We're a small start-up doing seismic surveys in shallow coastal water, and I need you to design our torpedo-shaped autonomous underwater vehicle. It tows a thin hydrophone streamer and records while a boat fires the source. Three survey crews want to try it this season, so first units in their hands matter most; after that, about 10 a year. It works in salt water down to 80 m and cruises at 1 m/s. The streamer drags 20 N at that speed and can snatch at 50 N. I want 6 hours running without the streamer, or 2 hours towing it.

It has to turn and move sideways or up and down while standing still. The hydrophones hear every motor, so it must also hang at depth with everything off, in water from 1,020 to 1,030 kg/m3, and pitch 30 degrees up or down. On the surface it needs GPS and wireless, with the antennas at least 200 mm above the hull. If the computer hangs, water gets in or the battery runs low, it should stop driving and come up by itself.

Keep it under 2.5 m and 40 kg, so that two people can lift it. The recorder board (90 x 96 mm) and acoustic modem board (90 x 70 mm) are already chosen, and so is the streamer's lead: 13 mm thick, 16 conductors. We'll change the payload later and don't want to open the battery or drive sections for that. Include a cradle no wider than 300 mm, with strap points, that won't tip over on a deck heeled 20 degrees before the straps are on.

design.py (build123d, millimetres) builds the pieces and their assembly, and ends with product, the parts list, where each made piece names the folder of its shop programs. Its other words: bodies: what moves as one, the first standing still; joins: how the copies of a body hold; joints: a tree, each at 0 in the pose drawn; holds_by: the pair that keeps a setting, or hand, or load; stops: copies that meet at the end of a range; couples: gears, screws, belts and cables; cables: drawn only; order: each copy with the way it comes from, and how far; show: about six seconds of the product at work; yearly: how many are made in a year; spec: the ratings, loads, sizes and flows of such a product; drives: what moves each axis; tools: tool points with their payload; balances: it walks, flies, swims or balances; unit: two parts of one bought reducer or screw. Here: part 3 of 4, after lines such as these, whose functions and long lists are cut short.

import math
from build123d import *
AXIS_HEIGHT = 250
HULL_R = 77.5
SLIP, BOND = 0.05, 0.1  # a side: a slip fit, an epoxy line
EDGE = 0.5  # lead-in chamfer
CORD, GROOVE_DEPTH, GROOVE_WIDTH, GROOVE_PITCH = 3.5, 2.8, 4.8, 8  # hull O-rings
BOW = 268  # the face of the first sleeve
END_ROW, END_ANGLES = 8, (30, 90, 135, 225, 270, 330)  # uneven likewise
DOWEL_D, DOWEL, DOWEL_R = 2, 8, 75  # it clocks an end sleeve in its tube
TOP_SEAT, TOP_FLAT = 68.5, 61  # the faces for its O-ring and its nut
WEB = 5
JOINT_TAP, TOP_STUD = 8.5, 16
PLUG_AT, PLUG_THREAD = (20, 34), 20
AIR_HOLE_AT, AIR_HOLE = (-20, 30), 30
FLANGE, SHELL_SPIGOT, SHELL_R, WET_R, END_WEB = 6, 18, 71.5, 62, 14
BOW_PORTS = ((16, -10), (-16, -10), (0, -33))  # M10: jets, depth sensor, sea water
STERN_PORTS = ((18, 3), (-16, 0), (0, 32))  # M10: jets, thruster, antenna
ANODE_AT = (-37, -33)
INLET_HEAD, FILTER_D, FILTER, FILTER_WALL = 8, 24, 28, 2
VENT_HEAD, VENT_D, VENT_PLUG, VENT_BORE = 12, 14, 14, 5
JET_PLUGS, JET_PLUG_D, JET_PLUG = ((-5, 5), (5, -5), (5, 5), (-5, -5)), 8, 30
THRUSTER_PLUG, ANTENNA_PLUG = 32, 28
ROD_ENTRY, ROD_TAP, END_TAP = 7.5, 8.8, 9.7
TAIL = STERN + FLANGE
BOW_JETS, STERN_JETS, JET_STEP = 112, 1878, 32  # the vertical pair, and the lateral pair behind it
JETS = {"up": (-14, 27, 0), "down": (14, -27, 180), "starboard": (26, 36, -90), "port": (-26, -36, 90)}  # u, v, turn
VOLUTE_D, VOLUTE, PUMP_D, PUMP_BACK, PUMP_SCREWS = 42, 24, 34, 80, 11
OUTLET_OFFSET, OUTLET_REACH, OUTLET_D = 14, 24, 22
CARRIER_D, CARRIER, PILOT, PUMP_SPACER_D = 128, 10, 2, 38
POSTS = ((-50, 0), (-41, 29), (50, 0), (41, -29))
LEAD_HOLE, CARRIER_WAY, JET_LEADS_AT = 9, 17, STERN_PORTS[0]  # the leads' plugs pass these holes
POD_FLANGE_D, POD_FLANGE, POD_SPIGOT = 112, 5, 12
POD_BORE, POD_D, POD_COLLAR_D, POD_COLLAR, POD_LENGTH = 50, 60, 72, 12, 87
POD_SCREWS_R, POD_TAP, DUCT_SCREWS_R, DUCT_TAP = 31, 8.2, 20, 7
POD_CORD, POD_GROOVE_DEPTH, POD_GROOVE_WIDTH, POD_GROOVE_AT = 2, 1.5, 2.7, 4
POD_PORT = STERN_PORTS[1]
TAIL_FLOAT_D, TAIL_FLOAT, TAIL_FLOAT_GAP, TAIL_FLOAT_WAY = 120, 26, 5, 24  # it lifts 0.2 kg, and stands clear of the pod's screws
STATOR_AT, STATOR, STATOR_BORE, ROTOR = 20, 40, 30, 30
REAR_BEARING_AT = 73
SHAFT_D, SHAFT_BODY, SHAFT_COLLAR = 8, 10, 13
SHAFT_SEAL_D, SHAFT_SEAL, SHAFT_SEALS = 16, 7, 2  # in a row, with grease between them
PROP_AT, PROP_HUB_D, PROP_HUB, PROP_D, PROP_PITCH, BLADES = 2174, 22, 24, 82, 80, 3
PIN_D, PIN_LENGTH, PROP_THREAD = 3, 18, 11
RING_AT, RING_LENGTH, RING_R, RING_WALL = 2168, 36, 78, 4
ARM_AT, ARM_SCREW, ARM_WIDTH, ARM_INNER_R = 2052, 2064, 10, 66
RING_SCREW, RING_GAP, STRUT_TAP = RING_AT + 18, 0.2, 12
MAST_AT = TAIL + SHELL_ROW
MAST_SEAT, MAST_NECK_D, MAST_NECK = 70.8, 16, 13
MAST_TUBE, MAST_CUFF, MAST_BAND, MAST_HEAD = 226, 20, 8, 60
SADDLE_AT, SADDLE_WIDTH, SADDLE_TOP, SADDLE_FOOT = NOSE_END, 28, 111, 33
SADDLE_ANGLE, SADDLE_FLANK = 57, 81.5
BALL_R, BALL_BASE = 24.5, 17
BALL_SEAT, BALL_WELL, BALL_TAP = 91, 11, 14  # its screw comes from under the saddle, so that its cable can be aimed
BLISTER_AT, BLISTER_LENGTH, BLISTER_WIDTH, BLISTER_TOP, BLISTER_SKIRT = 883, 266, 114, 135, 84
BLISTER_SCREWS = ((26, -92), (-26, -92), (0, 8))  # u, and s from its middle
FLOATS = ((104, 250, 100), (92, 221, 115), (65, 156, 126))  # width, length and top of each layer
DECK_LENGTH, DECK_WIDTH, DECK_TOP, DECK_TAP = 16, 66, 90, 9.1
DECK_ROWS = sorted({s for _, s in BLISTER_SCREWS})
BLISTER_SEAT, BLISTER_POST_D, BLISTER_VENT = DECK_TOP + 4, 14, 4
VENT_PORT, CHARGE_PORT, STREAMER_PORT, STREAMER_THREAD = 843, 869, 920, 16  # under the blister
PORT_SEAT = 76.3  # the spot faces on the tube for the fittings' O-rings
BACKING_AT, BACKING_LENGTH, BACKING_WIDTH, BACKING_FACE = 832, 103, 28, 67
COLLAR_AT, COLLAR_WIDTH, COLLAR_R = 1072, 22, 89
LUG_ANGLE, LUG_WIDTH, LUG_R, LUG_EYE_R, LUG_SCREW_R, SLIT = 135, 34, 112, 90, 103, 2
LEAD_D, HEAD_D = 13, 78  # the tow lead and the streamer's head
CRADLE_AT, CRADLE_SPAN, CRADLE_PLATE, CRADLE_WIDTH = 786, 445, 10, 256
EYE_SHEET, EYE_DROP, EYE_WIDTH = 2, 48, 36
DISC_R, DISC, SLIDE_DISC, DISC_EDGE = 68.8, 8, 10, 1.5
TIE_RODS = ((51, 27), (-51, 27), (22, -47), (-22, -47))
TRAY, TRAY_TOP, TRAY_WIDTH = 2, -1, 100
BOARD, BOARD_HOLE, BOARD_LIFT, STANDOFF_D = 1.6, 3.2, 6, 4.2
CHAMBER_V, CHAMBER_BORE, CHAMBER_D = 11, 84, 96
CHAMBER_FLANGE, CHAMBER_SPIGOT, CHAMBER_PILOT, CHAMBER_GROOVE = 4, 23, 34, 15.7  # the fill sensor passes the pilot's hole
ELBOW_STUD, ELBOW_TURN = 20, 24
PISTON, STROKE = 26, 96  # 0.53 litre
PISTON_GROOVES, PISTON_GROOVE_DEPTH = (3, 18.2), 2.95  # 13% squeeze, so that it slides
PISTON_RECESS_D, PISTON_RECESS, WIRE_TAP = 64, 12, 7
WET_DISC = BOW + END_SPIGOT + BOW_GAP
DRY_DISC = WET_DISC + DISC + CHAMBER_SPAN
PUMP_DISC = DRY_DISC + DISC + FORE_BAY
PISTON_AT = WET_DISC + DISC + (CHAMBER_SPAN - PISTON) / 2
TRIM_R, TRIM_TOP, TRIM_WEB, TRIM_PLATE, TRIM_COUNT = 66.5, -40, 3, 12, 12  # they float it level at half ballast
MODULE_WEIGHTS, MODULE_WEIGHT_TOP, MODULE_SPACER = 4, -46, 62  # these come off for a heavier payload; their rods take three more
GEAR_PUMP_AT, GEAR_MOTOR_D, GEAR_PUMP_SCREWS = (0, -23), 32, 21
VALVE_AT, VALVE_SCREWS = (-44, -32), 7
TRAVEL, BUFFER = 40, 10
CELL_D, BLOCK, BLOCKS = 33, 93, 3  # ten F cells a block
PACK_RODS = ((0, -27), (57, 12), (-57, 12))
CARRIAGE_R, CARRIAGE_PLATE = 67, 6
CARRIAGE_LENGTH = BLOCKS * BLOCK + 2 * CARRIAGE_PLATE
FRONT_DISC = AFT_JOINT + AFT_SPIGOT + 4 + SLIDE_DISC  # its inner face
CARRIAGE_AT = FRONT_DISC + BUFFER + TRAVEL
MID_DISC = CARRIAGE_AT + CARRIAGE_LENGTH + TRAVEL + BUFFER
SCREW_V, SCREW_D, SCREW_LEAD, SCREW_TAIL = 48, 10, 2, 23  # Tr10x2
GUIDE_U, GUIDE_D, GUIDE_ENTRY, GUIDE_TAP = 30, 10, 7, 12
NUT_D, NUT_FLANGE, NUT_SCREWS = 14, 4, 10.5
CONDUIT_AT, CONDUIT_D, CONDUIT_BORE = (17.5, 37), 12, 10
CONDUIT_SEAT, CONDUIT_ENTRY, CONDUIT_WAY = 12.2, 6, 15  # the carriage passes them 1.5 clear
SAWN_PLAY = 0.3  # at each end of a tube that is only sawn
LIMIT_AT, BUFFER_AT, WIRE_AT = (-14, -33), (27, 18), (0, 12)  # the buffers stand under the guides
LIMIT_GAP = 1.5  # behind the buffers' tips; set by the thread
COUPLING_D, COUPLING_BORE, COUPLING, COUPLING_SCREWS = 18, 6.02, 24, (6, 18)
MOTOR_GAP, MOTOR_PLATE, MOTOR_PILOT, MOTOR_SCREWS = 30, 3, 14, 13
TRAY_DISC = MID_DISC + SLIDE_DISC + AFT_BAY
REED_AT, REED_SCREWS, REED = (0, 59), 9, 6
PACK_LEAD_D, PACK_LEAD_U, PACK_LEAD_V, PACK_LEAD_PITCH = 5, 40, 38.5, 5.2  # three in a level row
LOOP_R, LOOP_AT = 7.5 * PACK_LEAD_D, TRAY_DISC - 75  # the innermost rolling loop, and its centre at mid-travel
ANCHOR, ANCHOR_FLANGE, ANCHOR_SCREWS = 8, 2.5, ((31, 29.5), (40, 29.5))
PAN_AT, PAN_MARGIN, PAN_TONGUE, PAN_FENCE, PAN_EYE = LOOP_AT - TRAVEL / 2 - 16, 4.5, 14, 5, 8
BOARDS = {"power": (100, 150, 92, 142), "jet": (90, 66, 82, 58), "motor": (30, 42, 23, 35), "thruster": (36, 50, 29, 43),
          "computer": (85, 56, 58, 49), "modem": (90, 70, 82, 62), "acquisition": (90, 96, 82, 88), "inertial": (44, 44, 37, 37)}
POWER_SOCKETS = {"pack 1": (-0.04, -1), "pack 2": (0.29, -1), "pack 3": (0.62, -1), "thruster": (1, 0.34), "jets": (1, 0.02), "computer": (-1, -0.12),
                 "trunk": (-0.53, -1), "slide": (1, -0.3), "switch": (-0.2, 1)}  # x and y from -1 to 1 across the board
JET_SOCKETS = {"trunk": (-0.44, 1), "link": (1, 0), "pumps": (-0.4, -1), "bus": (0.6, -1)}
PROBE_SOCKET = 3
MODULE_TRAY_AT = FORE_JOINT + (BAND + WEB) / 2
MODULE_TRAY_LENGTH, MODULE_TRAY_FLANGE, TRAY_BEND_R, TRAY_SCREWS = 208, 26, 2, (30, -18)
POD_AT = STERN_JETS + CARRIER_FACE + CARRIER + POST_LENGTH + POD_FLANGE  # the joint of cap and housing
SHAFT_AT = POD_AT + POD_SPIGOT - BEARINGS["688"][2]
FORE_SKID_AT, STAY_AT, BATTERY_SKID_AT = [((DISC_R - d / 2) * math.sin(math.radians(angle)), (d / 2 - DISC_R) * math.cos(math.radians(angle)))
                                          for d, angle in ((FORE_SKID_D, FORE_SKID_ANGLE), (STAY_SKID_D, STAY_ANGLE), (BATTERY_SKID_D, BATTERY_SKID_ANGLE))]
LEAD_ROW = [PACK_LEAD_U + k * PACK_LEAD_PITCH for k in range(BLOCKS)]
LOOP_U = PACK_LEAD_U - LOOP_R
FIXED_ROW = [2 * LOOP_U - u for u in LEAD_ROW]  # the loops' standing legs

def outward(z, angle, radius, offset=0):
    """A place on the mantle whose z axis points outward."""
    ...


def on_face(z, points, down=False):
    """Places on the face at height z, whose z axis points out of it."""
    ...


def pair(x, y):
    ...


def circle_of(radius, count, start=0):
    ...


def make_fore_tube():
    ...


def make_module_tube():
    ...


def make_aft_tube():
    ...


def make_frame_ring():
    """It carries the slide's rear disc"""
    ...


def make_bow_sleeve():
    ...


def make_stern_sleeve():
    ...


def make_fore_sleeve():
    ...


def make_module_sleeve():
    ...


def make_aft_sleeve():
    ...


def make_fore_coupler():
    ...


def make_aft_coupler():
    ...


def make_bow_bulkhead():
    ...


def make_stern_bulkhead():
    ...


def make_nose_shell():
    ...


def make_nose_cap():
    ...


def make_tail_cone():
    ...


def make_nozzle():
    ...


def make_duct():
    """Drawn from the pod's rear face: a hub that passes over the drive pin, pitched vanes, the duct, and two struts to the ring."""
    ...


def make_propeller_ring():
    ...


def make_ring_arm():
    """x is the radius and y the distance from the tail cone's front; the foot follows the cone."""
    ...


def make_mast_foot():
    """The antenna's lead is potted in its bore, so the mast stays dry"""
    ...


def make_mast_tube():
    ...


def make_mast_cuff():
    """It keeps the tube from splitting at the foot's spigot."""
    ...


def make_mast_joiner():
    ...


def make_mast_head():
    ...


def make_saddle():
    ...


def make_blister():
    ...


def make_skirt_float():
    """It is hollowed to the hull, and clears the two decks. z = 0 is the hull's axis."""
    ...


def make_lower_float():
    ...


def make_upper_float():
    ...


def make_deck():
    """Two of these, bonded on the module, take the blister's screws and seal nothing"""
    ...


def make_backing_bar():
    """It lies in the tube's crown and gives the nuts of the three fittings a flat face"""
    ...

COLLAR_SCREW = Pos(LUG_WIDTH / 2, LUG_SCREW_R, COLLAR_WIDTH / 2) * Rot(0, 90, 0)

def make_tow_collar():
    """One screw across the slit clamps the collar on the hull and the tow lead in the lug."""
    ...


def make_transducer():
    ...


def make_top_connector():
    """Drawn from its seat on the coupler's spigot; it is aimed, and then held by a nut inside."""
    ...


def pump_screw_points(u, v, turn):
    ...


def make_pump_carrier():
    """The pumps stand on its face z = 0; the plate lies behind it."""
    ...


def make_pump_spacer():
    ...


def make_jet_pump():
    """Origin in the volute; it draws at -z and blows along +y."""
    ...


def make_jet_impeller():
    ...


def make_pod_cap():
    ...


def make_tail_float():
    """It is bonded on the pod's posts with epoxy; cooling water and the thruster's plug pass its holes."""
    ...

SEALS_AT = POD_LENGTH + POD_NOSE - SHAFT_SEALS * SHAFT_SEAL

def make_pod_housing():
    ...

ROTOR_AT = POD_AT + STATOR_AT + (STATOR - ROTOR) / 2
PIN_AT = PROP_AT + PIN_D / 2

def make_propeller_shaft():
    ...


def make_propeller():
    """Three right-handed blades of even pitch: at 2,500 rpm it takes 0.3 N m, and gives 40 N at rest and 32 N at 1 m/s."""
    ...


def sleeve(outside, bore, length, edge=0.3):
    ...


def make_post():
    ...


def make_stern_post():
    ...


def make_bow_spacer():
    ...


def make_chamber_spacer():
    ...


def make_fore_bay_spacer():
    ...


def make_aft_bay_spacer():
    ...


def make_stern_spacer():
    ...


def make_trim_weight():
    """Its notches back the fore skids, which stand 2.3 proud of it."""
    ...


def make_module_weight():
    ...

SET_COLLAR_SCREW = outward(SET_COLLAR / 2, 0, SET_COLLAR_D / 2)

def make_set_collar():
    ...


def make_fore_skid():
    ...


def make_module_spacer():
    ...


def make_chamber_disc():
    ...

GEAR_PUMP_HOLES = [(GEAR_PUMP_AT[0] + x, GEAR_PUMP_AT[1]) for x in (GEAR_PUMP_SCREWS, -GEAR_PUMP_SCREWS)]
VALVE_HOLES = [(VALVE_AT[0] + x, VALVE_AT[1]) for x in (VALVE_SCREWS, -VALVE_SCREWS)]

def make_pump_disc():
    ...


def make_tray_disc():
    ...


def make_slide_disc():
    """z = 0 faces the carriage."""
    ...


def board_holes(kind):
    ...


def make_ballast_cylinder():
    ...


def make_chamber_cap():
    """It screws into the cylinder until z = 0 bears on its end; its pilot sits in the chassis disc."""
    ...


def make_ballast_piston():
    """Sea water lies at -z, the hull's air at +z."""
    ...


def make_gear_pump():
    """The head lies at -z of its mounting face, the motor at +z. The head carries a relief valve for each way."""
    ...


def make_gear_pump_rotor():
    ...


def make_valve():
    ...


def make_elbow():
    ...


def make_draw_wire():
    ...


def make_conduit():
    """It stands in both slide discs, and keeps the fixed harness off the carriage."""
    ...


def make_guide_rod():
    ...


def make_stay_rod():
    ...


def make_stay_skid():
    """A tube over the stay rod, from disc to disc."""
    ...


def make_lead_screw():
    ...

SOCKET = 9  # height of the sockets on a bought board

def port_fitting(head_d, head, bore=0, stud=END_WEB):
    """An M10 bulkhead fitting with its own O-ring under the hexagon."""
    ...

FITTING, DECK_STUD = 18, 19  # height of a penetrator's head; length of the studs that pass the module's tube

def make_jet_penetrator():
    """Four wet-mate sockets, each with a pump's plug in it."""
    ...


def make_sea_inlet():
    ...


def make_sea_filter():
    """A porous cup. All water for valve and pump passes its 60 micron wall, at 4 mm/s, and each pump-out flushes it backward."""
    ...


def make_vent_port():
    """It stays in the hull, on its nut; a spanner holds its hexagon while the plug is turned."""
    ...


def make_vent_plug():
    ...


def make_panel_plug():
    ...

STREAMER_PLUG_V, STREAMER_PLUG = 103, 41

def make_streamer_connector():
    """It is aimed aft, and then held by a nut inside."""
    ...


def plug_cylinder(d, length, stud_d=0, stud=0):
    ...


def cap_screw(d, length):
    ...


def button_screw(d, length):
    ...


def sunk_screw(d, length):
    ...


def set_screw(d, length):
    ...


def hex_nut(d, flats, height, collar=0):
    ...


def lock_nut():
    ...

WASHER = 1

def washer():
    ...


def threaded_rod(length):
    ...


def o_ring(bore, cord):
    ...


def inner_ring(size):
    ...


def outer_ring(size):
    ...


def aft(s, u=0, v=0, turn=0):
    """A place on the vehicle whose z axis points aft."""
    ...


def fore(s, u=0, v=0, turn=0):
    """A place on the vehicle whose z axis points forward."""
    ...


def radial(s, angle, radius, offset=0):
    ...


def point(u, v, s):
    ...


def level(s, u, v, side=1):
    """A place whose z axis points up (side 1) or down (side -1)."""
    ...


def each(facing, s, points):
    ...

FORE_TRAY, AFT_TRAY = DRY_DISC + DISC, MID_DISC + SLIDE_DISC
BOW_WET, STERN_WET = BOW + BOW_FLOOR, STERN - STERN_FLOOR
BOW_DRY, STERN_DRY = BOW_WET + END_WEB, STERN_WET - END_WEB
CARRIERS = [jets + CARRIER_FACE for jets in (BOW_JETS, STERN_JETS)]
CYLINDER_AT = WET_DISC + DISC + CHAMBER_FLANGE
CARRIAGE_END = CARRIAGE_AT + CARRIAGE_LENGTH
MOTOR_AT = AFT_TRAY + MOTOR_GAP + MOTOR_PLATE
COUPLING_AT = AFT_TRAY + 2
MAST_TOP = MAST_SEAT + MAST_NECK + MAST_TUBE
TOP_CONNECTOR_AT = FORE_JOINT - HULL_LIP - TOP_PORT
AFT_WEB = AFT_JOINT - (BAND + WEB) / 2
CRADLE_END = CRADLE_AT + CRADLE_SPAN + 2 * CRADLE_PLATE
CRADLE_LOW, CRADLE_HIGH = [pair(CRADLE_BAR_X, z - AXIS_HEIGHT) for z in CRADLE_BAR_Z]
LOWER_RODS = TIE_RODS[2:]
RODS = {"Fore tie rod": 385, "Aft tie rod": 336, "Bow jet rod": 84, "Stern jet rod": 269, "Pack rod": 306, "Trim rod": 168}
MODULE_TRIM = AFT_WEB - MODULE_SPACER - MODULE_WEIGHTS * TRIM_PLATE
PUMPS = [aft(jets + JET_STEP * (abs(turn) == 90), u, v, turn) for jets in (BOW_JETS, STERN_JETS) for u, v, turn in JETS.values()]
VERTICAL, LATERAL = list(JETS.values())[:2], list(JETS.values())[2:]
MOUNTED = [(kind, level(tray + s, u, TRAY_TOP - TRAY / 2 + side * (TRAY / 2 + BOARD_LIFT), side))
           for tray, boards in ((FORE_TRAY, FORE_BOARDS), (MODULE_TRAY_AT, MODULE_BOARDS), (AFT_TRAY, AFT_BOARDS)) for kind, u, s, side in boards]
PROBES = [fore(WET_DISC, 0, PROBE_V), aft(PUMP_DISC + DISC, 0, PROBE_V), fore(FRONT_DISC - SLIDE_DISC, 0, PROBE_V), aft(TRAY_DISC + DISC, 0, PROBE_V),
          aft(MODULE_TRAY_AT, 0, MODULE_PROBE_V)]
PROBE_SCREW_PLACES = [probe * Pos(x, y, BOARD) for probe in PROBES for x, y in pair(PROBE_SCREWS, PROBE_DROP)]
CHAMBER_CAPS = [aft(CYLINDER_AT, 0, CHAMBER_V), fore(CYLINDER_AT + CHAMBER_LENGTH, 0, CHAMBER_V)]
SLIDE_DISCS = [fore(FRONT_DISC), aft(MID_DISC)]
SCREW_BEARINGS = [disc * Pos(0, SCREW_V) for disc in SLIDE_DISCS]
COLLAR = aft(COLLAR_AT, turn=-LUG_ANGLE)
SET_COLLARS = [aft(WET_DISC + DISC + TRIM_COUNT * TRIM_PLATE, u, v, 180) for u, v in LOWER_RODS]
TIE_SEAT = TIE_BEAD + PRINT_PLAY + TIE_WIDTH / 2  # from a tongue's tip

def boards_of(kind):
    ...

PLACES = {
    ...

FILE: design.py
    "Penetrator": [fore(POD_AT - POD_FLANGE, *POD_PORT)],
    "Depth sensor": [fore(BOW_WET, *BOW_PORTS[1])],
    "Sea inlet": [fore(BOW_WET, *BOW_PORTS[2])],
    "Sea filter": [fore(BOW_WET - INLET_HEAD, *BOW_PORTS[2])],
    "Anode": [fore(BOW_WET, *ANODE_AT), aft(STERN_WET, *ANODE_AT)],
    "Vent port": [radial(VENT_PORT, 0, PORT_SEAT)],
    "Vent plug": [radial(VENT_PORT, 0, PORT_SEAT + VENT_HEAD)],
    "Charge socket": [radial(CHARGE_PORT, 0, PORT_SEAT)],

    "Backing bar": [aft(BACKING_AT)],
    "Port nut": [level(TOP_CONNECTOR_AT, 0, TOP_FLAT, -1), level(VENT_PORT, 0, BACKING_FACE, -1), level(CHARGE_PORT, 0, BACKING_FACE, -1)],
    "Streamer nut": [level(STREAMER_PORT, 0, BACKING_FACE, -1)],
    # Jets
    "Jet pump": PUMPS,
    "Jet impeller": PUMPS,
    "Nozzle": [pump * outward(0, 0, OUTLET_REACH, OUTLET_OFFSET) for pump in PUMPS],
    "Pump carrier": [aft(s) for s in CARRIERS],
    "Pump spacer": [aft(s - JET_STEP, u, v, turn) for s in CARRIERS for u, v, turn in VERTICAL],
    "Long pump screw": [aft(s + CARRIER, *p) for s in CARRIERS for jet in VERTICAL for p in pump_screw_points(*jet)],
    "Pump screw": [aft(s + CARRIER, *p) for s in CARRIERS for jet in LATERAL for p in pump_screw_points(*jet)],
    "Bow jet rod": each(fore, BOW_WET + ROD_ENTRY - RODS["Bow jet rod"], POSTS),
    "Stern jet rod": each(aft, STERN_WET - ROD_ENTRY + RODS["Stern jet rod"], POSTS),
    "Post": [place for s in CARRIERS for place in each(aft, s + CARRIER, POSTS)],
    "Stern post": each(aft, STERN_WET, POSTS),
    "Post washer": each(fore, CARRIERS[0], POSTS),
    "Post nut": each(fore, CARRIERS[0] - WASHER, POSTS) + each(aft, POD_AT, POSTS),
    # Thruster
    "Tail float": [aft(POD_AT - POD_FLANGE - TAIL_FLOAT_GAP - TAIL_FLOAT)],
    "Pod cap": [aft(POD_AT)],
    "Pod housing": [aft(POD_AT)],
    "Pod O-ring": [aft(POD_AT + POD_GROOVE_AT + POD_GROOVE_WIDTH / 2)],
    "Pod screw": each(fore, POD_AT - POD_FLANGE, circle_of(POD_SCREWS_R, 4, 45)),
    "Thruster stator": [aft(POD_AT + STATOR_AT)],
    "Thruster rotor": [aft(ROTOR_AT)],
    "Propeller shaft": [aft(SHAFT_AT)],
    "Front bearing inner": [aft(SHAFT_AT)],
    "Front bearing outer": [aft(SHAFT_AT)],
    "Rear bearing inner": [aft(POD_AT + REAR_BEARING_AT)],
    "Rear bearing outer": [aft(POD_AT + REAR_BEARING_AT)],
    "Shaft seal": [aft(POD_AT + SEALS_AT + k * SHAFT_SEAL) for k in range(SHAFT_SEALS)],
    "Drive pin": [radial(PIN_AT, 0, -PIN_LENGTH / 2)],
    "Propeller": [aft(PROP_AT)],
    "Propeller washer": [aft(PROP_AT + PROP_HUB)],
    "Propeller nut": [aft(PROP_AT + PROP_HUB + 1.6)],
    "Duct": [aft(POD_AT + POD_LENGTH)],
    "Duct screw": each(aft, POD_AT + POD_LENGTH + 4, circle_of(DUCT_SCREWS_R, 4, 45)),
    "Propeller ring": [aft(RING_AT)],
    "Ring arm": [aft(TAIL, turn=turn) * Rot(90, 0, 0) for turn in (0, 180)],
    "Arm screw": [radial(ARM_SCREW, a, RING_R) for a in (90, 270)],
    "Ring screw": [radial(RING_SCREW, a, RING_R) for a in (0, 90, 180, 270)],
    # Mast and outside fittings
    "Mast foot": [radial(MAST_AT, 0, MAST_SEAT)],
    "Mast tube": [radial(MAST_AT, 0, MAST_SEAT + MAST_NECK)],
    "Mast cuff": [radial(MAST_AT, 0, MAST_SEAT + MAST_NECK)],
    "Mast joiner": [radial(MAST_AT, 0, MAST_TOP)],
    "Mast head": [radial(MAST_AT, 0, MAST_TOP + MAST_BAND)],
    "Antenna": [radial(MAST_AT, 0, MAST_TOP + MAST_BAND + 12)],
    "Saddle": [aft(SADDLE_AT)],
    "Saddle screw": [radial(BOW + END_ROW, side * SADDLE_ANGLE, SADDLE_FLANK) for side in (1, -1)],
    "Transducer": [radial(BOW + END_ROW, 0, SADDLE_TOP)],
    "Transducer screw": [level(BOW + END_ROW, 0, BALL_SEAT, -1)],
    "Top connector": [radial(TOP_CONNECTOR_AT, 0, TOP_SEAT)],
    "Deck": [aft(BLISTER_AT + s - DECK_LENGTH / 2) for s in DECK_ROWS],
    "Streamer connector": [radial(STREAMER_PORT, 0, PORT_SEAT)],
    "Skirt float": [level(BLISTER_AT, 0, 0)],
    "Lower float": [level(BLISTER_AT, 0, FLOATS[0][2])],
    "Upper float": [level(BLISTER_AT, 0, FLOATS[1][2])],
    "Blister": [aft(BLISTER_AT)],
    "Blister screw": [radial(BLISTER_AT + s, 0, BLISTER_SEAT, u) for u, s in BLISTER_SCREWS],
    "Tow collar": [COLLAR],
    "Collar washer": [COLLAR * COLLAR_SCREW],
    "Collar screw": [COLLAR * COLLAR_SCREW * Pos(0, 0, WASHER)],
    # Fore chassis and ballast system
    "Fore tie rod": each(aft, BOW_DRY - ROD_ENTRY + RODS["Fore tie rod"], TIE_RODS),
    "Bow spacer": each(aft, BOW_DRY, TIE_RODS),
    "Chamber disc": [aft(WET_DISC), aft(DRY_DISC)],
    "Chamber spacer": each(aft, WET_DISC + DISC, TIE_RODS),
    "Trim weight": [aft(WET_DISC + DISC + k * TRIM_PLATE) for k in range(TRIM_COUNT)],
    "Set collar": SET_COLLARS,
    "Set collar screw": [collar * SET_COLLAR_SCREW for collar in SET_COLLARS],
    "Fore skid": each(aft, WET_DISC + DISC, pair(*FORE_SKID_AT)),
    "Module weight": [aft(AFT_WEB - MODULE_SPACER - (k + 1) * TRIM_PLATE) for k in range(MODULE_WEIGHTS)],
    "Module spacer": each(fore, AFT_WEB, LOWER_RODS),
    "Trim rod": each(aft, AFT_WEB + WEB + 8, LOWER_RODS),
    "Trim nut": each(aft, AFT_WEB + WEB, LOWER_RODS) + each(fore, MODULE_TRIM, LOWER_RODS),
    "Fore bay spacer": each(aft, FORE_TRAY, TIE_RODS),
    "Pump disc": [aft(PUMP_DISC)],
    "Chassis washer": each(aft, PUMP_DISC + DISC, TIE_RODS) + each(fore, MID_DISC, TIE_RODS),
    "Chassis nut": each(aft, PUMP_DISC + DISC + WASHER, TIE_RODS) + each(fore, MID_DISC - WASHER, TIE_RODS),
    "Ballast cylinder": [aft(CYLINDER_AT, 0, CHAMBER_V)],
    "Chamber cap": CHAMBER_CAPS,
    "Chamber O-ring": [cap * Pos(0, 0, CHAMBER_GROOVE + GROOVE_WIDTH / 2) for cap in CHAMBER_CAPS],
    "Ballast piston": [aft(PISTON_AT, 0, CHAMBER_V)],
    "Piston O-ring": [aft(PISTON_AT + z + GROOVE_WIDTH / 2, 0, CHAMBER_V) for z in PISTON_GROOVES],
    "Piston screw": [aft(PISTON_AT + PISTON - PISTON_RECESS, 0, CHAMBER_V)],
    "Chamber elbow": [fore(WET_DISC, 0, CHAMBER_V, 180 + ELBOW_TURN)],
    "Draw-wire sensor": [aft(FORE_TRAY, 0, CHAMBER_V), aft(AFT_TRAY, *WIRE_AT)],
    "Ballast pump": [aft(PUMP_DISC, *GEAR_PUMP_AT)],
    "Ballast pump rotor": [aft(PUMP_DISC, *GEAR_PUMP_AT)],
    "Ballast valve": [aft(PUMP_DISC, *VALVE_AT)],
    "Ballast screw": each(aft, PUMP_DISC + DISC, GEAR_PUMP_HOLES + VALVE_HOLES),
    # Aft chassis and battery slide
    "Aft tie rod": each(fore, STERN_DRY + ROD_ENTRY - RODS["Aft tie rod"], TIE_RODS),
    "Stern spacer": each(aft, TRAY_DISC + DISC, TIE_RODS),
    "Tray disc": [aft(TRAY_DISC)],
    "Aft bay spacer": each(aft, AFT_TRAY, TIE_RODS),
    "Slide disc": SLIDE_DISCS,
    "Guide rod": each(aft, FRONT_DISC - GUIDE_ENTRY, pair(GUIDE_U, SCREW_V)),
    "Guide screw": each(fore, FRONT_DISC - SLIDE_DISC, pair(GUIDE_U, SCREW_V)),
    "Long guide screw": each(aft, MOTOR_AT, pair(GUIDE_U, SCREW_V)),
    "Stay rod": each(aft, FRONT_DISC, pair(*STAY_AT)),
    "Stay skid": each(aft, FRONT_DISC + SAWN_PLAY, pair(*STAY_AT)),
    "Conduit": each(aft, FRONT_DISC - CONDUIT_ENTRY + SAWN_PLAY, pair(*CONDUIT_AT)),
    "Stay screw": each(aft, AFT_TRAY, pair(*STAY_AT)) + each(fore, FRONT_DISC - SLIDE_DISC, pair(*STAY_AT)),
    "Lead screw": [aft(FRONT_DISC, 0, SCREW_V)],
    "Lead nut": [aft(CARRIAGE_END, 0, SCREW_V)],
    "Lead nut screw": each(aft, CARRIAGE_END + NUT_FLANGE, pair(NUT_SCREWS, SCREW_V)),
    "Screw bearing inner": SCREW_BEARINGS,
    "Screw bearing outer": SCREW_BEARINGS,
    "Coupling": [aft(COUPLING_AT, 0, SCREW_V)],
    "Coupling screw": [aft(COUPLING_AT, 0, SCREW_V) * outward(z, 0, 8.5) for z in COUPLING_SCREWS],
    "Motor spacer": each(aft, AFT_TRAY, pair(GUIDE_U, SCREW_V)),
    "Motor plate": [aft(MOTOR_AT - MOTOR_PLATE, 0, SCREW_V)],
    "Slide gearmotor": [aft(MOTOR_AT, 0, SCREW_V)],
    "Slide gearmotor shaft": [aft(MOTOR_AT, 0, SCREW_V)],
    "Motor screw": each(fore, MOTOR_AT - MOTOR_PLATE, pair(MOTOR_SCREWS, SCREW_V)),
    "Buffer": [disc * place for disc in SLIDE_DISCS for place in on_face(0, pair(*BUFFER_AT), down=True)],
    "Limit switch": [disc * Pos(*LIMIT_AT, LIMIT_GAP - BUFFER) for disc in SLIDE_DISCS],
    "Limit switch nut": [disc * Pos(*LIMIT_AT, SLIDE_DISC) for disc in SLIDE_DISCS],
    "Carriage plate": [aft(CARRIAGE_AT), aft(CARRIAGE_END - CARRIAGE_PLATE)],
    "Wire screw": [aft(CARRIAGE_END, *WIRE_AT)],
    "Guide bush": each(fore, CARRIAGE_AT, pair(GUIDE_U, SCREW_V)) + each(aft, CARRIAGE_END, pair(GUIDE_U, SCREW_V)),
    "Battery skid": each(aft, CARRIAGE_AT + CARRIAGE_PLATE, pair(*BATTERY_SKID_AT)),
    "Lead anchor": [aft(CARRIAGE_END)],
    "Anchor screw": each(aft, CARRIAGE_END + ANCHOR_FLANGE, ANCHOR_SCREWS),
    "Lead guide": [aft(MID_DISC)],
    "Cable tie": [aft(CARRIAGE_END + ANCHOR - TIE_SEAT, LEAD_ROW[1]), aft(PAN_AT - PAN_TONGUE + TIE_SEAT, FIXED_ROW[1])],
    "Battery block": [aft(CARRIAGE_AT + CARRIAGE_PLATE + k * BLOCK) for k in range(BLOCKS)],
    "Pack rod": each(aft, CARRIAGE_AT + (CARRIAGE_LENGTH + RODS["Pack rod"]) / 2, PACK_RODS),
    "Pack nut": each(fore, CARRIAGE_AT, PACK_RODS) + each(aft, CARRIAGE_END, PACK_RODS),
    # Boards
    "Fore tray": [level(FORE_TRAY, 0, TRAY_TOP - TRAY)],
    "Module tray": [level(MODULE_TRAY_AT, 0, TRAY_TOP - TRAY)],
    "Aft tray": [level(AFT_TRAY, 0, TRAY_TOP - TRAY)],
    "Tray screw": each(aft, MODULE_TRAY_AT + TRAY, pair(*TRAY_SCREWS)),
    "Standoff": [place * Pos(x, y, -BOARD_LIFT - TRAY) for kind, place in MOUNTED for x, y in board_holes(kind)],
    "Board screw": [place * Pos(x, y, BOARD) for kind, place in MOUNTED for x, y in board_holes(kind)],
    "Power board": boards_of("power"),
    "Jet driver": boards_of("jet"),
    "Motor controller": boards_of("motor"),
    "Thruster controller": boards_of("thruster"),
    "Computer": boards_of("computer"),
    "Modem board": boards_of("modem"),
    "Acquisition board": boards_of("acquisition"),
    "Inertial unit": boards_of("inertial"),
    "Leak probe": PROBES,
    "Probe screw": PROBE_SCREW_PLACES[:-2],
    "Module probe screw": PROBE_SCREW_PLACES[-2:],
    "Magnetic switch": [aft(TRAY_DISC + DISC, *REED_AT)],
    "Switch screw": each(aft, TRAY_DISC + DISC + REED, pair(REED_SCREWS, REED_AT[1])),
    # Cradle
    "Cradle plate": [aft(s, v=-AXIS_HEIGHT) for s in (CRADLE_AT, CRADLE_END - CRADLE_PLATE)],
    "Cradle bar": each(aft, CRADLE_AT + CRADLE_PLATE, CRADLE_LOW + CRADLE_HIGH),
    "Strap eye": each(fore, CRADLE_AT, CRADLE_HIGH) + each(aft, CRADLE_END, CRADLE_HIGH),
    "Cradle washer": each(fore, CRADLE_AT, CRADLE_LOW) + each(aft, CRADLE_END, CRADLE_LOW),
    "Cradle bolt": [*each(fore, CRADLE_AT - 1.6, CRADLE_LOW), *each(fore, CRADLE_AT - EYE_SHEET, CRADLE_HIGH),
                    *each(aft, CRADLE_END + 1.6, CRADLE_LOW), *each(aft, CRADLE_END + EYE_SHEET, CRADLE_HIGH)],
}


def copies(name, piece):
    return [place * piece for place in PLACES[name]]


#
# Rails
#   12 V packs, 3 x 15 Ah: each has its own lead (plus, minus, thermistor) in a rolling loop to the power board, and a diode to the common bus.
#   Charge, 3 x 3 A: each pack has a line with a 5 A fuse and a blocking diode, and its thermistor's line, through the trunk to the socket under
#     the blister, whose contacts are dead without the charger. A three-channel constant-current charger starts each on its thermistor, and
#     ends it on -dV or temperature. The vent plug is out meanwhile; left in, it lifts at 0.2 bar.
#   12 V ballast, 3 A and 4.6 A peak, on a 7.5 A fuse, a MOSFET and two cores of the trunk that feed nothing else: the fore motor controller
#     with pump, valve and sensors.
#   12 V hotel, 3.2 A and 5.7 A peak, 10 A fuse, through a MOSFET to three fast fuses: 5 A for the aft motor controller with the slide; 3 A for
#     the jet drivers' logic, modem, acquisition board and inertial unit; 2 A for the 5 V converter.
#   12 V drives, 30 A main fuse and 35 A relay: thruster 20 A fuse, stern jets 7.5 A, bow jets 7.5 A (by the trunk).
#   5 V, 2 A, from the converter: computer and watchdog. Sensors take 5 V from the board that reads them.
# Stop: the magnetic switch and the watchdog, a timer on the power board that the computer must retrigger each second, lie in series with the
#   relay's coil; either one cuts thruster and jets. The ballast system stays live, and its controller pumps the chamber out by itself when
#   the computer falls silent, a probe is wet, or the bus falls under 10.5 V, and then sleeps.
#   At 9.5 V a comparator cuts hotel and drives, and latches until the magnetic switch has stood open for five seconds. Only the magnetic
#   switch cuts the ballast rail; it works every rail's MOSFET, and so turns the whole vehicle off.
# Drivers and inputs
#   Thruster motor and Hall sensors: thruster controller, 15 A peak, three 1.5 mm2 cores and the Hall wires by the thruster connector.
#   Jet pumps, 2.5 A each, two at a time: a jet driver at each end; each pump plugs into the jet penetrator.
#   Slide gearmotor 1.5 A, its limit switches and draw-wire sensor, the aft hull's two leak probes: aft motor controller.
#   Ballast pump 2.5 A, valve 0.4 A, fill sensor, depth sensor, the fore hull's two leak probes: fore motor controller.
#   Transducer: modem board. Streamer and the module's leak probe: acquisition board. Antenna: computer.
#   All boards share a CAN bus in the supply cables, which the two jet drivers terminate. Cables of several cores are drawn as one
# The trunk has a loop in each section, long enough to plug it while the joint stands a hand's width open.

def cable(d, finish, *corners, bend=None, body="hull"):
    """A cable through (u, v, s) corners, which are rounded to 3.3 diameters."""
    radius, path = bend or 3.3 * d, [Vector(point(*corner)) for corner in corners]
    marks = [(path[0], (path[1] - path[0]).normalized())]
    for before, corner, after in zip(path, path[1:], path[2:]):
        a, b = (corner - before).normalized(), (after - corner).normalized()
        half = math.radians(a.get_angle(b)) / 2
        leg = max(radius * math.tan(half), 2)
        marks += [(corner - a * leg, a), (corner + (b - a).normalized() * leg * math.tan(half / 2), (a + b).normalized()), (corner + b * leg, b)]
    marks.append((path[-1], (path[-1] - path[-2]).normalized()))
    marks = [mark for mark, following in zip(marks, marks[1:]) if (following[0] - mark[0]).length > 1.5] + marks[-1:]
    return {"d": d, "finish": finish, "through": [[body, [round(c, 3) for c in at], [round(c, 4) for c in way]] for at, way in marks]}


def draped(d, finish, *points):
    """A cable that runs smoothly through (u, v, s) points."""
    path = [Vector(point(*p)) for p in points]
    ways = [(after - at).normalized() + (at - before).normalized() for before, at, after in zip(path, path[1:], path[2:])]
    ways = [path[1] - path[0], *ways, path[-1] - path[-2]]
    return {"d": d, "finish": finish, "through": [["hull", [round(c, 1) for c in at], [round(c, 3) for c in way.normalized()]] for at, way in zip(path, ways)]}


def round_hull(angle, radius, s):
    return radius * math.sin(math.radians(angle)), radius * math.cos(math.radians(angle)), s


def edge(kind, copy, x, y, inset=0):
    """(u, v, s) at the height of a board's sockets; x and y run from -1 to 1 across it."""
    width, length, *_ = BOARDS[kind]
    at = (boards_of(kind)[copy] * Pos(x * width / 2 - inset * int(x), y * length / 2 - inset * int(y), BOARD + 4.5)).position
    return -at.X, at.Z - AXIS_HEIGHT, at.Y


def power_socket(name, inset=3):
    return edge("power", 0, *POWER_SOCKETS[name], inset)


def jet_socket(copy, name):
    return edge("jet", copy, *JET_SOCKETS[name], inset=3)


def moved(corner, u=0, v=0, s=0):
    return corner[0] + u, corner[1] + v, corner[2] + s


POWER, SIGNAL, RETURN, WET, HOSE, ORANGE = "red plastic", "grey plastic", "black plastic", "black rubber", "#9cc8e6 plastic", "#f0642a plastic"
ABOVE_TRAY, BELOW_TRAY, SIDE_WAY = edge("jet", 0, 0, 0)[1], edge("jet", 1, 0, 0)[1], 63
BUNDLE = [(du / 2, dv / 2) for du, dv in JET_PLUGS]
PROBE_WAY, LIMIT_WAY = [(du - CONDUIT_AT[0], CONDUIT_AT[1] - 1.5) for du in (-2, 2.5)]  # both in the port conduit
HEAD_V = HEAD_D / 2 - AXIS_HEIGHT
LEAD_R = HULL_R + LEAD_D / 2 + 0.5


def over_edge(d, finish, start, end):
    """From a socket at the side above a tray to one below it."""
    u = math.copysign(max(abs(start[0]), abs(end[0]), TRAY_WIDTH / 2 - 4) + 3.3 * d + 0.5, start[0])
    return cable(d, finish, start, (u, *start[1:]), (u, *end[1:]), end)


def from_port_side(socket, run=15):
    return moved(socket, u=-run), socket


def from_below(socket, v, run):
    """The last corners of a cable that comes to a socket at the port side from the height v."""
    return (socket[0] - run, v, socket[2]), *from_port_side(socket, run)


def from_above(socket):
    return moved(socket, v=23), moved(socket, v=SOCKET / 2)


def probe_wires(copy, *corners):
    """The three wires of a leak probe, side by side."""
    at = (PROBES[copy] * Pos(0, PROBE_SOCKET, BOARD + 3.6)).position
    v = at.Z - AXIS_HEIGHT
    return [cable(1.2, finish, (side, v, at.Y), *(moved(corner, u=side, s=side) for corner in ((0, v, corners[0][2]), *corners)), bend=4.5)
            for finish, side in ((POWER, -1.25), (SIGNAL, 0), (RETURN, 1.25))]


def pump_leads():
    """Those of the bow swing wide, so that they can be plugged before the carrier goes on its rods."""
    leads, swings = [], ([(-38, 4)], [(-14, -44), (-14, -15)], [(-8, 30)], [(-42, -2)])
    for k, (u, v, _) in enumerate(JETS.values()):
        back, turn = PUMPS[k].position.Y + PUMP_BACK, CARRIERS[0] + CARRIER + 10.5 + 7 * (k // 2)
        plug = moved((*BOW_PORTS[0], BOW_WET - JET_PLUG), *JET_PLUGS[k])
        leads.append(cable(3, WET, (u, v, back), (u, v, turn), *((*swing, turn) for swing in swings[k]), (*plug[:2], turn), plug))
        back, turn = PUMPS[k + 4].position.Y + PUMP_BACK, CARRIERS[1] + CARRIER + 12 + 4 * k
        plug, way = moved((*STERN_PORTS[0], STERN_WET + JET_PLUG), *JET_PLUGS[k]), moved((*JET_LEADS_AT, turn), *BUNDLE[k])
        leads.append(cable(3, WET, (u, v, back), (u, v, turn), way, (*way[:2], plug[2] + 24), moved(plug, s=8), plug))
    return leads


def pack_lead(k, pack_top, run):
    """It runs over the packs behind its own to the anchor. Between its two ties it rolls in a level loop; the last turn, to its plug, stands still."""
    u, back, v, radius = LEAD_ROW[k], FIXED_ROW[k], PACK_LEAD_V, LEAD_ROW[k] - LOOP_U
    start, end = CARRIAGE_AT + CARRIAGE_PLATE + k * BLOCK + 20, power_socket(f"pack {k + 1}")
    lengths = (cable(PACK_LEAD_D, POWER, (u, pack_top, start), (u, v, start + 25), (u, v, CARRIAGE_END + ANCHOR), body="battery"),
               cable(PACK_LEAD_D, POWER, (u, v, AFT_TRAY), (u, v, LOOP_AT + radius), (back, v, LOOP_AT + radius), (back, v, PAN_AT), bend=radius),
               cable(PACK_LEAD_D, POWER, (back, v, PAN_AT - PAN_TONGUE), (back, v, end[2] - run), moved(end, s=-run), end, bend=15.3))
    return {**lengths[0], "through": [mark for length in lengths for mark in length["through"]]}


def loop(u, s, radius, start, end):
    """The corners of one level turn to port of the line u, from the height start to the height end. A negative radius runs forward."""
    far, heights = u - 2 * abs(radius), [start + (end - start) * k / 3 for k in range(4)]
    return [(side, v, s + way * radius) for (side, way), v in zip(((u, 1), (far, 1), (far, -1), (u, -1)), heights)]


FORE_CONTROL, AFT_CONTROL = edge("motor", 0, 0, 0), edge("motor", 1, 0, 0)

CABLES = [
    # Outside: the transducer's cable and the tow lead. The streamer is an instrument of its own: the lead ends at its head.
    draped(6, "#77797c plastic", (0, SADDLE_TOP + 9, BOW + END_ROW + BALL_R + 6), (0, SADDLE_TOP + 8, 318), (0, 98, 365), (0, 83, 420), (2, 81.5, 460), (4, 81.5, 510),
           (3, 81.5, 595),
           (20, 79, 655), (31, 77, 681), (31, 78.5, 700), (23, 81, 714), (11, 83, TOP_CONNECTOR_AT)),
    draped(LEAD_D, ORANGE, (0, STREAMER_PLUG_V, STREAMER_PORT + STREAMER_PLUG), (0, 100.5, 978), (0, 89, 1010), round_hull(-9, LEAD_R + 1, 1040),
           round_hull(-35, LEAD_R, 1060),
           *(round_hull(-a, LEAD_R, s) for a, s in ((60, 1062), (90, 1058), (120, 1046), (150, 1024), (180, 1006))), round_hull(-206, LEAD_R + 2, 1010),
           round_hull(LUG_ANGLE + 4, 89, 1034), round_hull(LUG_ANGLE, LUG_EYE_R, COLLAR_AT), round_hull(LUG_ANGLE, LUG_EYE_R, COLLAR_AT + COLLAR_WIDTH),
           round_hull(LUG_ANGLE, LUG_EYE_R, 1108), round_hull(LUG_ANGLE - 4, 89, 1130), round_hull(112, 87, 1168), round_hull(88, 88, 1205), (96, 12, 1246),
           (108, 0, 1340), (128, -100, 1630), (144, -200, 2130),
           (172, -243, 2530), (172, -243, 2900), (205, -243, 3290), (217, -243, 3740), (256, -243, 4100), (259, -226, 4400), (258, HEAD_V - 4, 4500)),
    draped(22, "#3a3c40 rubber", (258, HEAD_V - 4, 4500), (255, HEAD_V, 4570)),
    draped(42, "#3a3c40 rubber", (255, HEAD_V, 4570), (246, HEAD_V, 4660)),
    draped(HEAD_D, "#e8dc30 plastic", (246, HEAD_V, 4660), (228, HEAD_V, 4780)),
    # Flooded ends
    *pump_leads(),
    cable(7, WET, (*POD_PORT, POD_AT - POD_FLANGE - FITTING), (*POD_PORT, STERN_WET + THRUSTER_PLUG)),
    *(cable(2.5, POWER, (POD_PORT[0] + du, dv, POD_AT - POD_FLANGE + END_WEB), (POD_PORT[0] + du - 2, dv, POD_AT + STATOR_AT))
      for du, dv in ((0, 2.6), (0, -2.6), (-1, 0))),
    cable(3, WET, (0, MAST_TOP + MAST_BAND + 12, MAST_AT), (0, 50, MAST_AT), (26, 46, MAST_AT + 8), (26, 32, MAST_AT + 24), (*STERN_PORTS[2], MAST_AT + 24),
          (*STERN_PORTS[2], STERN_WET + ANTENNA_PLUG)),
    # Ballast hoses, polyurethane 6 x 3 for 20 bar: sea to valve, valve to pump, pump to chamber
    cable(6, HOSE, (*BOW_PORTS[2], BOW_DRY + 8), (*BOW_PORTS[2], BOW_DRY + 28), (-56, -16, BOW_DRY + 30), (-56, -16, 560), (-49, -27, 595), (-49, -27, PUMP_DISC - 53)),
    cable(6, HOSE, (-44, -38, PUMP_DISC - 53), (-44, -38, 585), (-8, -23, 585), (-8, -23, PUMP_DISC - 32), bend=18.5),
    cable(6, HOSE, (8, -23, PUMP_DISC - 32), (8, -23, 605), (57, -14, 560), (57, -14, WET_DISC - 7), (13.7, CHAMBER_V - 6.1, WET_DISC - 7)),
    # Fore hull
    cable(6, RETURN, (*BOW_PORTS[0], BOW_DRY), (*BOW_PORTS[0], BOW_DRY + 20), (56, 7, BOW_DRY + 28), (56, 7, 545), moved(jet_socket(0, "pumps"), s=-12),
          jet_socket(0, "pumps")),
    cable(3, SIGNAL, (*BOW_PORTS[1], BOW_DRY), (*BOW_PORTS[1], BOW_DRY + 14), (-SIDE_WAY, ABOVE_TRAY, BOW_DRY + 20), *from_port_side(edge("motor", 0, 1, -0.38))),
    cable(3, SIGNAL, *from_port_side(jet_socket(0, "link"), 21)[::-1], *from_port_side(edge("motor", 0, 1, 0.4), 15)),
    cable(4, POWER, (-20, -12, PUMP_DISC - 24), (-20, -12, 605), (-65, -18, 595), *from_below(edge("motor", 0, 1, 0.1), -18, 17)),
    cable(4, POWER, (-55, -28, PUMP_DISC - 20), (-64, -22, PUMP_DISC - 28), (-66, 2, 610), (-66, ABOVE_TRAY, 590), *from_port_side(edge("motor", 0, 1, -0.14), 18)),
    cable(3, SIGNAL, (-15, ABOVE_TRAY, FORE_CONTROL[2]), edge("motor", 0, -1, 0)),
    *probe_wires(0, (-6, -38, WET_DISC - 12), (-46, -38, WET_DISC - 8), (-62, -20, WET_DISC - 8), (-62, -20, FORE_TRAY + 6),
                 *from_below(edge("motor", 0, 1, -0.52), -6, 8)),
    *probe_wires(1, (-30, -34, PUMP_DISC + 22), (-34, 34, PUMP_DISC + 22), *from_above(edge("motor", 0, 0, 1, inset=3.5))),
    cable(7, POWER, (*PLUG_AT, MODULE_TRAY_AT - WEB - 16), *loop(PLUG_AT[0], 717, -26, PLUG_AT[1], ABOVE_TRAY + 2), moved(jet_socket(0, "trunk"), s=22),
          jet_socket(0, "trunk"), bend=25),
    cable(4, POWER, (PLUG_AT[0], PLUG_AT[1] + 5.6, MODULE_TRAY_AT - WEB - 16), *loop(PLUG_AT[0], 717, -26, PLUG_AT[1] + 5.6, ABOVE_TRAY + 7.8),
          (PLUG_AT[0], ABOVE_TRAY + 23, 650), *from_above(edge("motor", 0, -1, 0.4, inset=3.5)), bend=18),  # the ballast rail
    # Module
    cable(7, POWER, (*PLUG_AT, MODULE_TRAY_AT + 16), (*PLUG_AT, MODULE_TRAY_AT + 26), *loop(PLUG_AT[0], 846, 26, 27, 36), (*PLUG_AT, AFT_WEB - 40),
          (*PLUG_AT, AFT_WEB - 16), bend=25),

    *(cable(4, POWER, (PLUG_AT[0] + 5.5, PLUG_AT[1] + dv, MODULE_TRAY_AT + 16), (PLUG_AT[0] + 5.5, PLUG_AT[1] + dv, MODULE_TRAY_AT + 24),
            moved(socket, v=23 + dv, s=-run), moved(socket, v=23 + dv), moved(socket, v=SOCKET / 2))
      for socket, dv, run in ((edge("modem", 0, -1, 0.3, inset=3.5), -2, 24), (edge("acquisition", 0, -1, -0.4, inset=3.5), 2.5, 82))),
    cable(4, WET, (0, TOP_SEAT - TOP_STUD, TOP_CONNECTOR_AT), (0, 38, TOP_CONNECTOR_AT), (*AIR_HOLE_AT, 748), (*AIR_HOLE_AT, 776), (-26, ABOVE_TRAY, 788),
          edge("modem", 0, 0.58, -1), bend=12.3),
    cable(6, WET, (0, PORT_SEAT - DECK_STUD, STREAMER_PORT), (0, ABOVE_TRAY + 7.5, STREAMER_PORT)),
    over_edge(3, POWER, edge("modem", 0, 1, 0.5), edge("inertial", 0, 1, 0)),
    *probe_wires(4, (10, -32, MODULE_TRAY_AT + 14), (54, -18, MODULE_TRAY_AT + 20), (54, -18, MODULE_TRAY_AT + 170), (54, ABOVE_TRAY, MODULE_TRAY_AT + 170),
                 moved(edge("acquisition", 0, -1, 0), s=14)),
    cable(4, POWER, (0, PORT_SEAT - DECK_STUD, CHARGE_PORT), (0, 43, CHARGE_PORT), (0, 43, 830), (-30, 43, 830), (-30, 43, 945),
          (PLUG_AT[0] - 5.5, PLUG_AT[1], AFT_WEB - 32), (PLUG_AT[0] - 5.5, PLUG_AT[1], AFT_WEB - 16)),
    # Aft hull
    pack_lead(0, 33, 35), pack_lead(1, 30, 40), pack_lead(2, 23, 45),
    cable(8, POWER, (*PLUG_AT, AFT_WEB + WEB + 16), (*PLUG_AT, 1043), (-36, 26, 1043), (-36, -24, 1044), (CONDUIT_AT[0], -24, 1045), (*CONDUIT_AT, 1046),
          (*CONDUIT_AT, AFT_TRAY + 10), moved(power_socket("trunk"), s=-50), power_socket("trunk"), bend=24.3),
    cable(4, POWER, *from_port_side(power_socket("slide"), 16)[::-1], *from_port_side(edge("motor", 1, 1, 0.38))),
    over_edge(4, POWER, power_socket("computer"), edge("computer", 0, -1, -0.5)),
    over_edge(4, POWER, power_socket("jets"), jet_socket(1, "link")),
    *(over_edge(3.5, finish, moved(power_socket("thruster", 9), s=pole), edge("thruster", 0, 1, end))
      for finish, pole, end in ((POWER, -4, 0.45), (RETURN, 4, -0.1))),
    cable(3, SIGNAL, jet_socket(1, "bus"), edge("thruster", 0, 0, 1)),
    cable(6, RETURN, jet_socket(1, "pumps"), (*jet_socket(1, "pumps")[:2], STERN_DRY - 32), (*STERN_PORTS[0], STERN_DRY - 9), (*STERN_PORTS[0], STERN_DRY)),
    cable(7, RETURN, edge("thruster", 0, -0.3, -1), moved(edge("thruster", 0, -0.3, -1), s=30), (*STERN_PORTS[1], STERN_DRY - 9), (*STERN_PORTS[1], STERN_DRY)),
    cable(3, WET, (*STERN_PORTS[2], STERN_DRY), (*STERN_PORTS[2], STERN_DRY - 14), (31, 14, TRAY_DISC + 20), (31, 14, TRAY_DISC - 10), (65, 6, TRAY_DISC - 14),
          (65, 0, 1580), (65, BELOW_TRAY, 1526), moved(edge("computer", 0, -1, 0), s=-12)),
    cable(3, SIGNAL, (REED_AT[0], REED_AT[1] - 5, TRAY_DISC + DISC + REED / 2), moved(power_socket("switch"), s=32), power_socket("switch")),
    cable(4, POWER, (-14, SCREW_V + 4, MOTOR_AT + 62), (-30, SCREW_V + 6, MOTOR_AT + 62), (-30, SCREW_V + 2, AFT_CONTROL[2] + 17),
          (-30, ABOVE_TRAY + 4.5, AFT_CONTROL[2] + 17)),
    cable(3, SIGNAL, (-15, ABOVE_TRAY, AFT_CONTROL[2]), edge("motor", 1, -1, 0)),
    cable(3, SIGNAL, (*LIMIT_AT, MID_DISC + 21.5), (*LIMIT_AT, MID_DISC + 34), *from_below(edge("motor", 1, 1, -0.14), -16, 13)),
    cable(3, SIGNAL, (-LIMIT_AT[0], LIMIT_AT[1], FRONT_DISC - 21.5), (-LIMIT_AT[0], LIMIT_AT[1], FRONT_DISC - 31.5), (*LIMIT_WAY, FRONT_DISC - 30),
          (*LIMIT_WAY, AFT_TRAY + 12), *from_above(edge("motor", 1, -1, 0.4, inset=3.5))),
    *probe_wires(2, (-46, -28, FRONT_DISC - 22), (*PROBE_WAY, FRONT_DISC - 22), (*PROBE_WAY, AFT_TRAY + 6), *from_above(edge("motor", 1, 0, -1, inset=3.5))),
    *probe_wires(3, (0, -35, TRAY_DISC + 20), (0, -42, AFT_TRAY + 14), *from_below(edge("motor", 1, 1, -0.52), -22, 13)),
    # Wires of the two draw-wire sensors
    *({"d": 0.6, "finish": "stainless steel", "through": [[body, point(u, v, start + 1.65), [0, 1, 0]], ["hull", point(u, v, end), [0, 1, 0]]]}
      for body, u, v, start, end in (("ballast", 0, CHAMBER_V, PISTON_AT + PISTON - PISTON_RECESS, FORE_TRAY), ("battery", *WIRE_AT, CARRIAGE_END, AFT_TRAY))),
]


if __name__ == "__main__":
    assembly = Compound(children=[
        *copies("Module tube", make_module_tube()),  # Module tube
        *copies("Fore tube", make_fore_tube()),  # Fore tube
        *copies("Aft tube", make_aft_tube()),  # Aft tube
        *copies("Bow sleeve", make_bow_sleeve()),  # Bow sleeve
        *copies("Stern sleeve", make_stern_sleeve()),  # Stern sleeve
        *copies("Sleeve dowel", plug_cylinder(DOWEL_D, DOWEL)),  # Sleeve dowel
        *copies("Fore sleeve", make_fore_sleeve()),  # Fore sleeve
        *copies("Aft sleeve", make_aft_sleeve()),  # Aft sleeve
        *copies("Module sleeve", make_module_sleeve()),  # Module sleeve
        *copies("Frame ring", make_frame_ring()),  # Frame ring
        *copies("Fore coupler", make_fore_coupler()),  # Fore coupler
        *copies("Aft coupler", make_aft_coupler()),  # Aft coupler
        *copies("Bow bulkhead", make_bow_bulkhead()),  # Bow bulkhead
        *copies("Stern bulkhead", make_stern_bulkhead()),  # Stern bulkhead
        *copies("Hull O-ring", o_ring(132, CORD)),  # Hull O-ring
        *copies("Joint screw", cap_screw(5, 10)),  # Joint screw
        *copies("End screw", sunk_screw(5, 16)),  # End screw
        *copies("Shell screw", sunk_screw(5, 16)),  # Shell screw
        *copies("Nose shell", make_nose_shell()),  # Nose shell
        *copies("Nose cap", make_nose_cap()),  # Nose cap
        *copies("Tail cone", make_tail_cone()),  # Tail cone
        *copies("Panel plug", make_panel_plug()),  # Panel plug
        *copies("Jet penetrator", make_jet_penetrator()),  # Jet penetrator
        *copies("Thruster connector", port_fitting(15, THRUSTER_PLUG)),  # Thruster connector
        *copies("Antenna connector", port_fitting(10, ANTENNA_PLUG)),  # Antenna connector
        *copies("Penetrator", port_fitting(12, FITTING)),  # Penetrator
        *copies("Depth sensor", port_fitting(10, 12)),  # Depth sensor
        *copies("Vent port", make_vent_port()),  # Vent port
        *copies("Vent plug", make_vent_plug()),  # Vent plug
        *copies("Sea inlet", make_sea_inlet()),  # Sea inlet
        *copies("Sea filter", make_sea_filter()),  # Sea filter
        *copies("Charge socket", port_fitting(15, 32, stud=DECK_STUD)),  # Charge socket
        *copies("Anode", plug_cylinder(20, 15, 5, ROD_ENTRY)),  # Anode
        *copies("Backing bar", make_backing_bar()),  # Backing bar
        *copies("Port nut", hex_nut(10, 16, 5)),  # Port nut
        *copies("Streamer nut", hex_nut(STREAMER_THREAD, 24, 8)),  # Streamer nut
        *copies("Jet pump", make_jet_pump()),  # Jet pump
        *copies("Jet impeller", make_jet_impeller()),  # Jet impeller
        *copies("Nozzle", make_nozzle()),  # Nozzle
        *copies("Pump carrier", make_pump_carrier()),  # Pump carrier
        *copies("Pump spacer", make_pump_spacer()),  # Pump spacer
        *copies("Long pump screw", cap_screw(4, 50)),  # Long pump screw
        *copies("Pump screw", cap_screw(4, 16)),  # Pump screw
        *copies("Bow jet rod", threaded_rod(RODS["Bow jet rod"])),  # Bow jet rod
        *copies("Stern jet rod", threaded_rod(RODS["Stern jet rod"])),  # Stern jet rod
        *copies("Post", make_post()),  # Post
        *copies("Stern post", make_stern_post()),  # Stern post
        *copies("Post washer", washer()),  # Post washer
        *copies("Post nut", lock_nut()),  # Post nut
        *copies("Tail float", make_tail_float()),  # Tail float
        *copies("Pod cap", make_pod_cap()),  # Pod cap
        *copies("Pod housing", make_pod_housing()),  # Pod housing
        *copies("Pod O-ring", o_ring(47, POD_CORD)),  # Pod O-ring
        *copies("Pod screw", cap_screw(4, 12)),  # Pod screw
        *copies("Thruster stator", sleeve(POD_BORE - 2 * SLIP, STATOR_BORE, STATOR, EDGE)),  # Thruster stator
        *copies("Thruster rotor", sleeve(STATOR_BORE - 1, SHAFT_BODY + SLIP, ROTOR, EDGE)),  # Thruster rotor
        *copies("Propeller shaft", make_propeller_shaft()),  # Propeller shaft
        *copies("Front bearing inner", inner_ring("688")),  # Front bearing inner
        *copies("Front bearing outer", outer_ring("688")),  # Front bearing outer
        *copies("Rear bearing inner", inner_ring("608")),  # Rear bearing inner
        *copies("Rear bearing outer", outer_ring("608")),  # Rear bearing outer
        *copies("Shaft seal", sleeve(SHAFT_SEAL_D + 0.2, SHAFT_D - 0.2, SHAFT_SEAL)),  # Shaft seal
        *copies("Drive pin", plug_cylinder(PIN_D, PIN_LENGTH)),  # Drive pin
        *copies("Propeller", make_propeller()),  # Propeller
        *copies("Propeller washer", sleeve(12, 6.4, 1.6, 0)),  # Propeller washer
        *copies("Propeller nut", hex_nut(6, 10, 5.2, 1.8)),  # Propeller nut
        *copies("Duct", make_duct()),  # Duct
        *copies("Duct screw", cap_screw(3, 10)),  # Duct screw
        *copies("Propeller ring", make_propeller_ring()),  # Propeller ring
        *copies("Ring arm", make_ring_arm()),  # Ring arm
        *copies("Arm screw", button_screw(4, 20)),  # Arm screw
        *copies("Ring screw", button_screw(4, 12)),  # Ring screw
        *copies("Mast foot", make_mast_foot()),  # Mast foot
        *copies("Mast tube", make_mast_tube()),  # Mast tube
        *copies("Mast cuff", make_mast_cuff()),  # Mast cuff
        *copies("Mast joiner", make_mast_joiner()),  # Mast joiner
        *copies("Mast head", make_mast_head()),  # Mast head
        *copies("Antenna", plug_cylinder(16, 38)),  # Antenna
        *copies("Saddle", make_saddle()),  # Saddle
        *copies("Saddle screw", sunk_screw(4, 10)),  # Saddle screw
        *copies("Transducer", make_transducer()),  # Transducer
        *copies("Transducer screw", cap_screw(6, 30)),  # Transducer screw
        *copies("Top connector", make_top_connector()),  # Top connector
        *copies("Deck", make_deck()),  # Deck
        *copies("Streamer connector", make_streamer_connector()),  # Streamer connector
        *copies("Skirt float", make_skirt_float()),  # Skirt float
        *copies("Lower float", make_lower_float()),  # Lower float
        *copies("Upper float", make_upper_float()),  # Upper float
        *copies("Blister", make_blister()),  # Blister
        *copies("Blister screw", cap_screw(4, 12)),  # Blister screw
        *copies("Tow collar", make_tow_collar()),  # Tow collar
        *copies("Collar washer", washer()),  # Collar washer
        *copies("Collar screw", cap_screw(5, 30)),  # Collar screw
        *copies("Fore tie rod", threaded_rod(RODS["Fore tie rod"])),  # Fore tie rod
        *copies("Bow spacer", make_bow_spacer()),  # Bow spacer
        *copies("Chamber disc", make_chamber_disc()),  # Chamber disc
        *copies("Chamber spacer", make_chamber_spacer()),  # Chamber spacer
        *copies("Trim weight", make_trim_weight()),  # Trim weight
        *copies("Set collar", make_set_collar()),  # Set collar
        *copies("Set collar screw", set_screw(5, 5)),  # Set collar screw
        *copies("Fore skid", make_fore_skid()),  # Fore skid
        *copies("Module weight", make_module_weight()),  # Module weight
        *copies("Module spacer", make_module_spacer()),  # Module spacer
        *copies("Trim rod", threaded_rod(RODS["Trim rod"])),  # Trim rod
        *copies("Trim nut", lock_nut()),  # Trim nut
        *copies("Fore bay spacer", make_fore_bay_spacer()),  # Fore bay spacer
        *copies("Pump disc", make_pump_disc()),  # Pump disc
        *copies("Chassis washer", washer()),  # Chassis washer
        *copies("Chassis nut", lock_nut()),  # Chassis nut
        *copies("Ballast cylinder", make_ballast_cylinder()),  # Ballast cylinder
        *copies("Chamber cap", make_chamber_cap()),  # Chamber cap
        *copies("Chamber O-ring", o_ring(78, CORD)),  # Chamber O-ring
        *copies("Ballast piston", make_ballast_piston()),  # Ballast piston
        *copies("Piston O-ring", o_ring(77.5, CORD)),  # Piston O-ring
        *copies("Piston screw", button_screw(3, 6)),  # Piston screw
        *copies("Chamber elbow", make_elbow()),  # Chamber elbow
        *copies("Draw-wire sensor", make_draw_wire()),  # Draw-wire sensor
        *copies("Ballast pump", make_gear_pump()),  # Ballast pump
        *copies("Ballast pump rotor", make_gear_pump_rotor()),  # Ballast pump rotor
        *copies("Ballast valve", make_valve()),  # Ballast valve
        *copies("Ballast screw", cap_screw(3, 16)),  # Ballast screw
        *copies("Aft tie rod", threaded_rod(RODS["Aft tie rod"])),  # Aft tie rod
        *copies("Stern spacer", make_stern_spacer()),  # Stern spacer
        *copies("Tray disc", make_tray_disc()),  # Tray disc
        *copies("Aft bay spacer", make_aft_bay_spacer()),  # Aft bay spacer
        *copies("Slide disc", make_slide_disc()),  # Slide disc
        *copies("Guide rod", make_guide_rod()),  # Guide rod
        *copies("Guide screw", cap_screw(5, 12)),  # Guide screw
        *copies("Long guide screw", cap_screw(5, 45)),  # Long guide screw
        *copies("Stay rod", make_stay_rod()),  # Stay rod
        *copies("Stay skid", make_stay_skid()),  # Stay skid
        *copies("Conduit", make_conduit()),  # Conduit
        *copies("Stay screw", button_screw(4, 16)),  # Stay screw
        *copies("Lead screw", make_lead_screw()),  # Lead screw
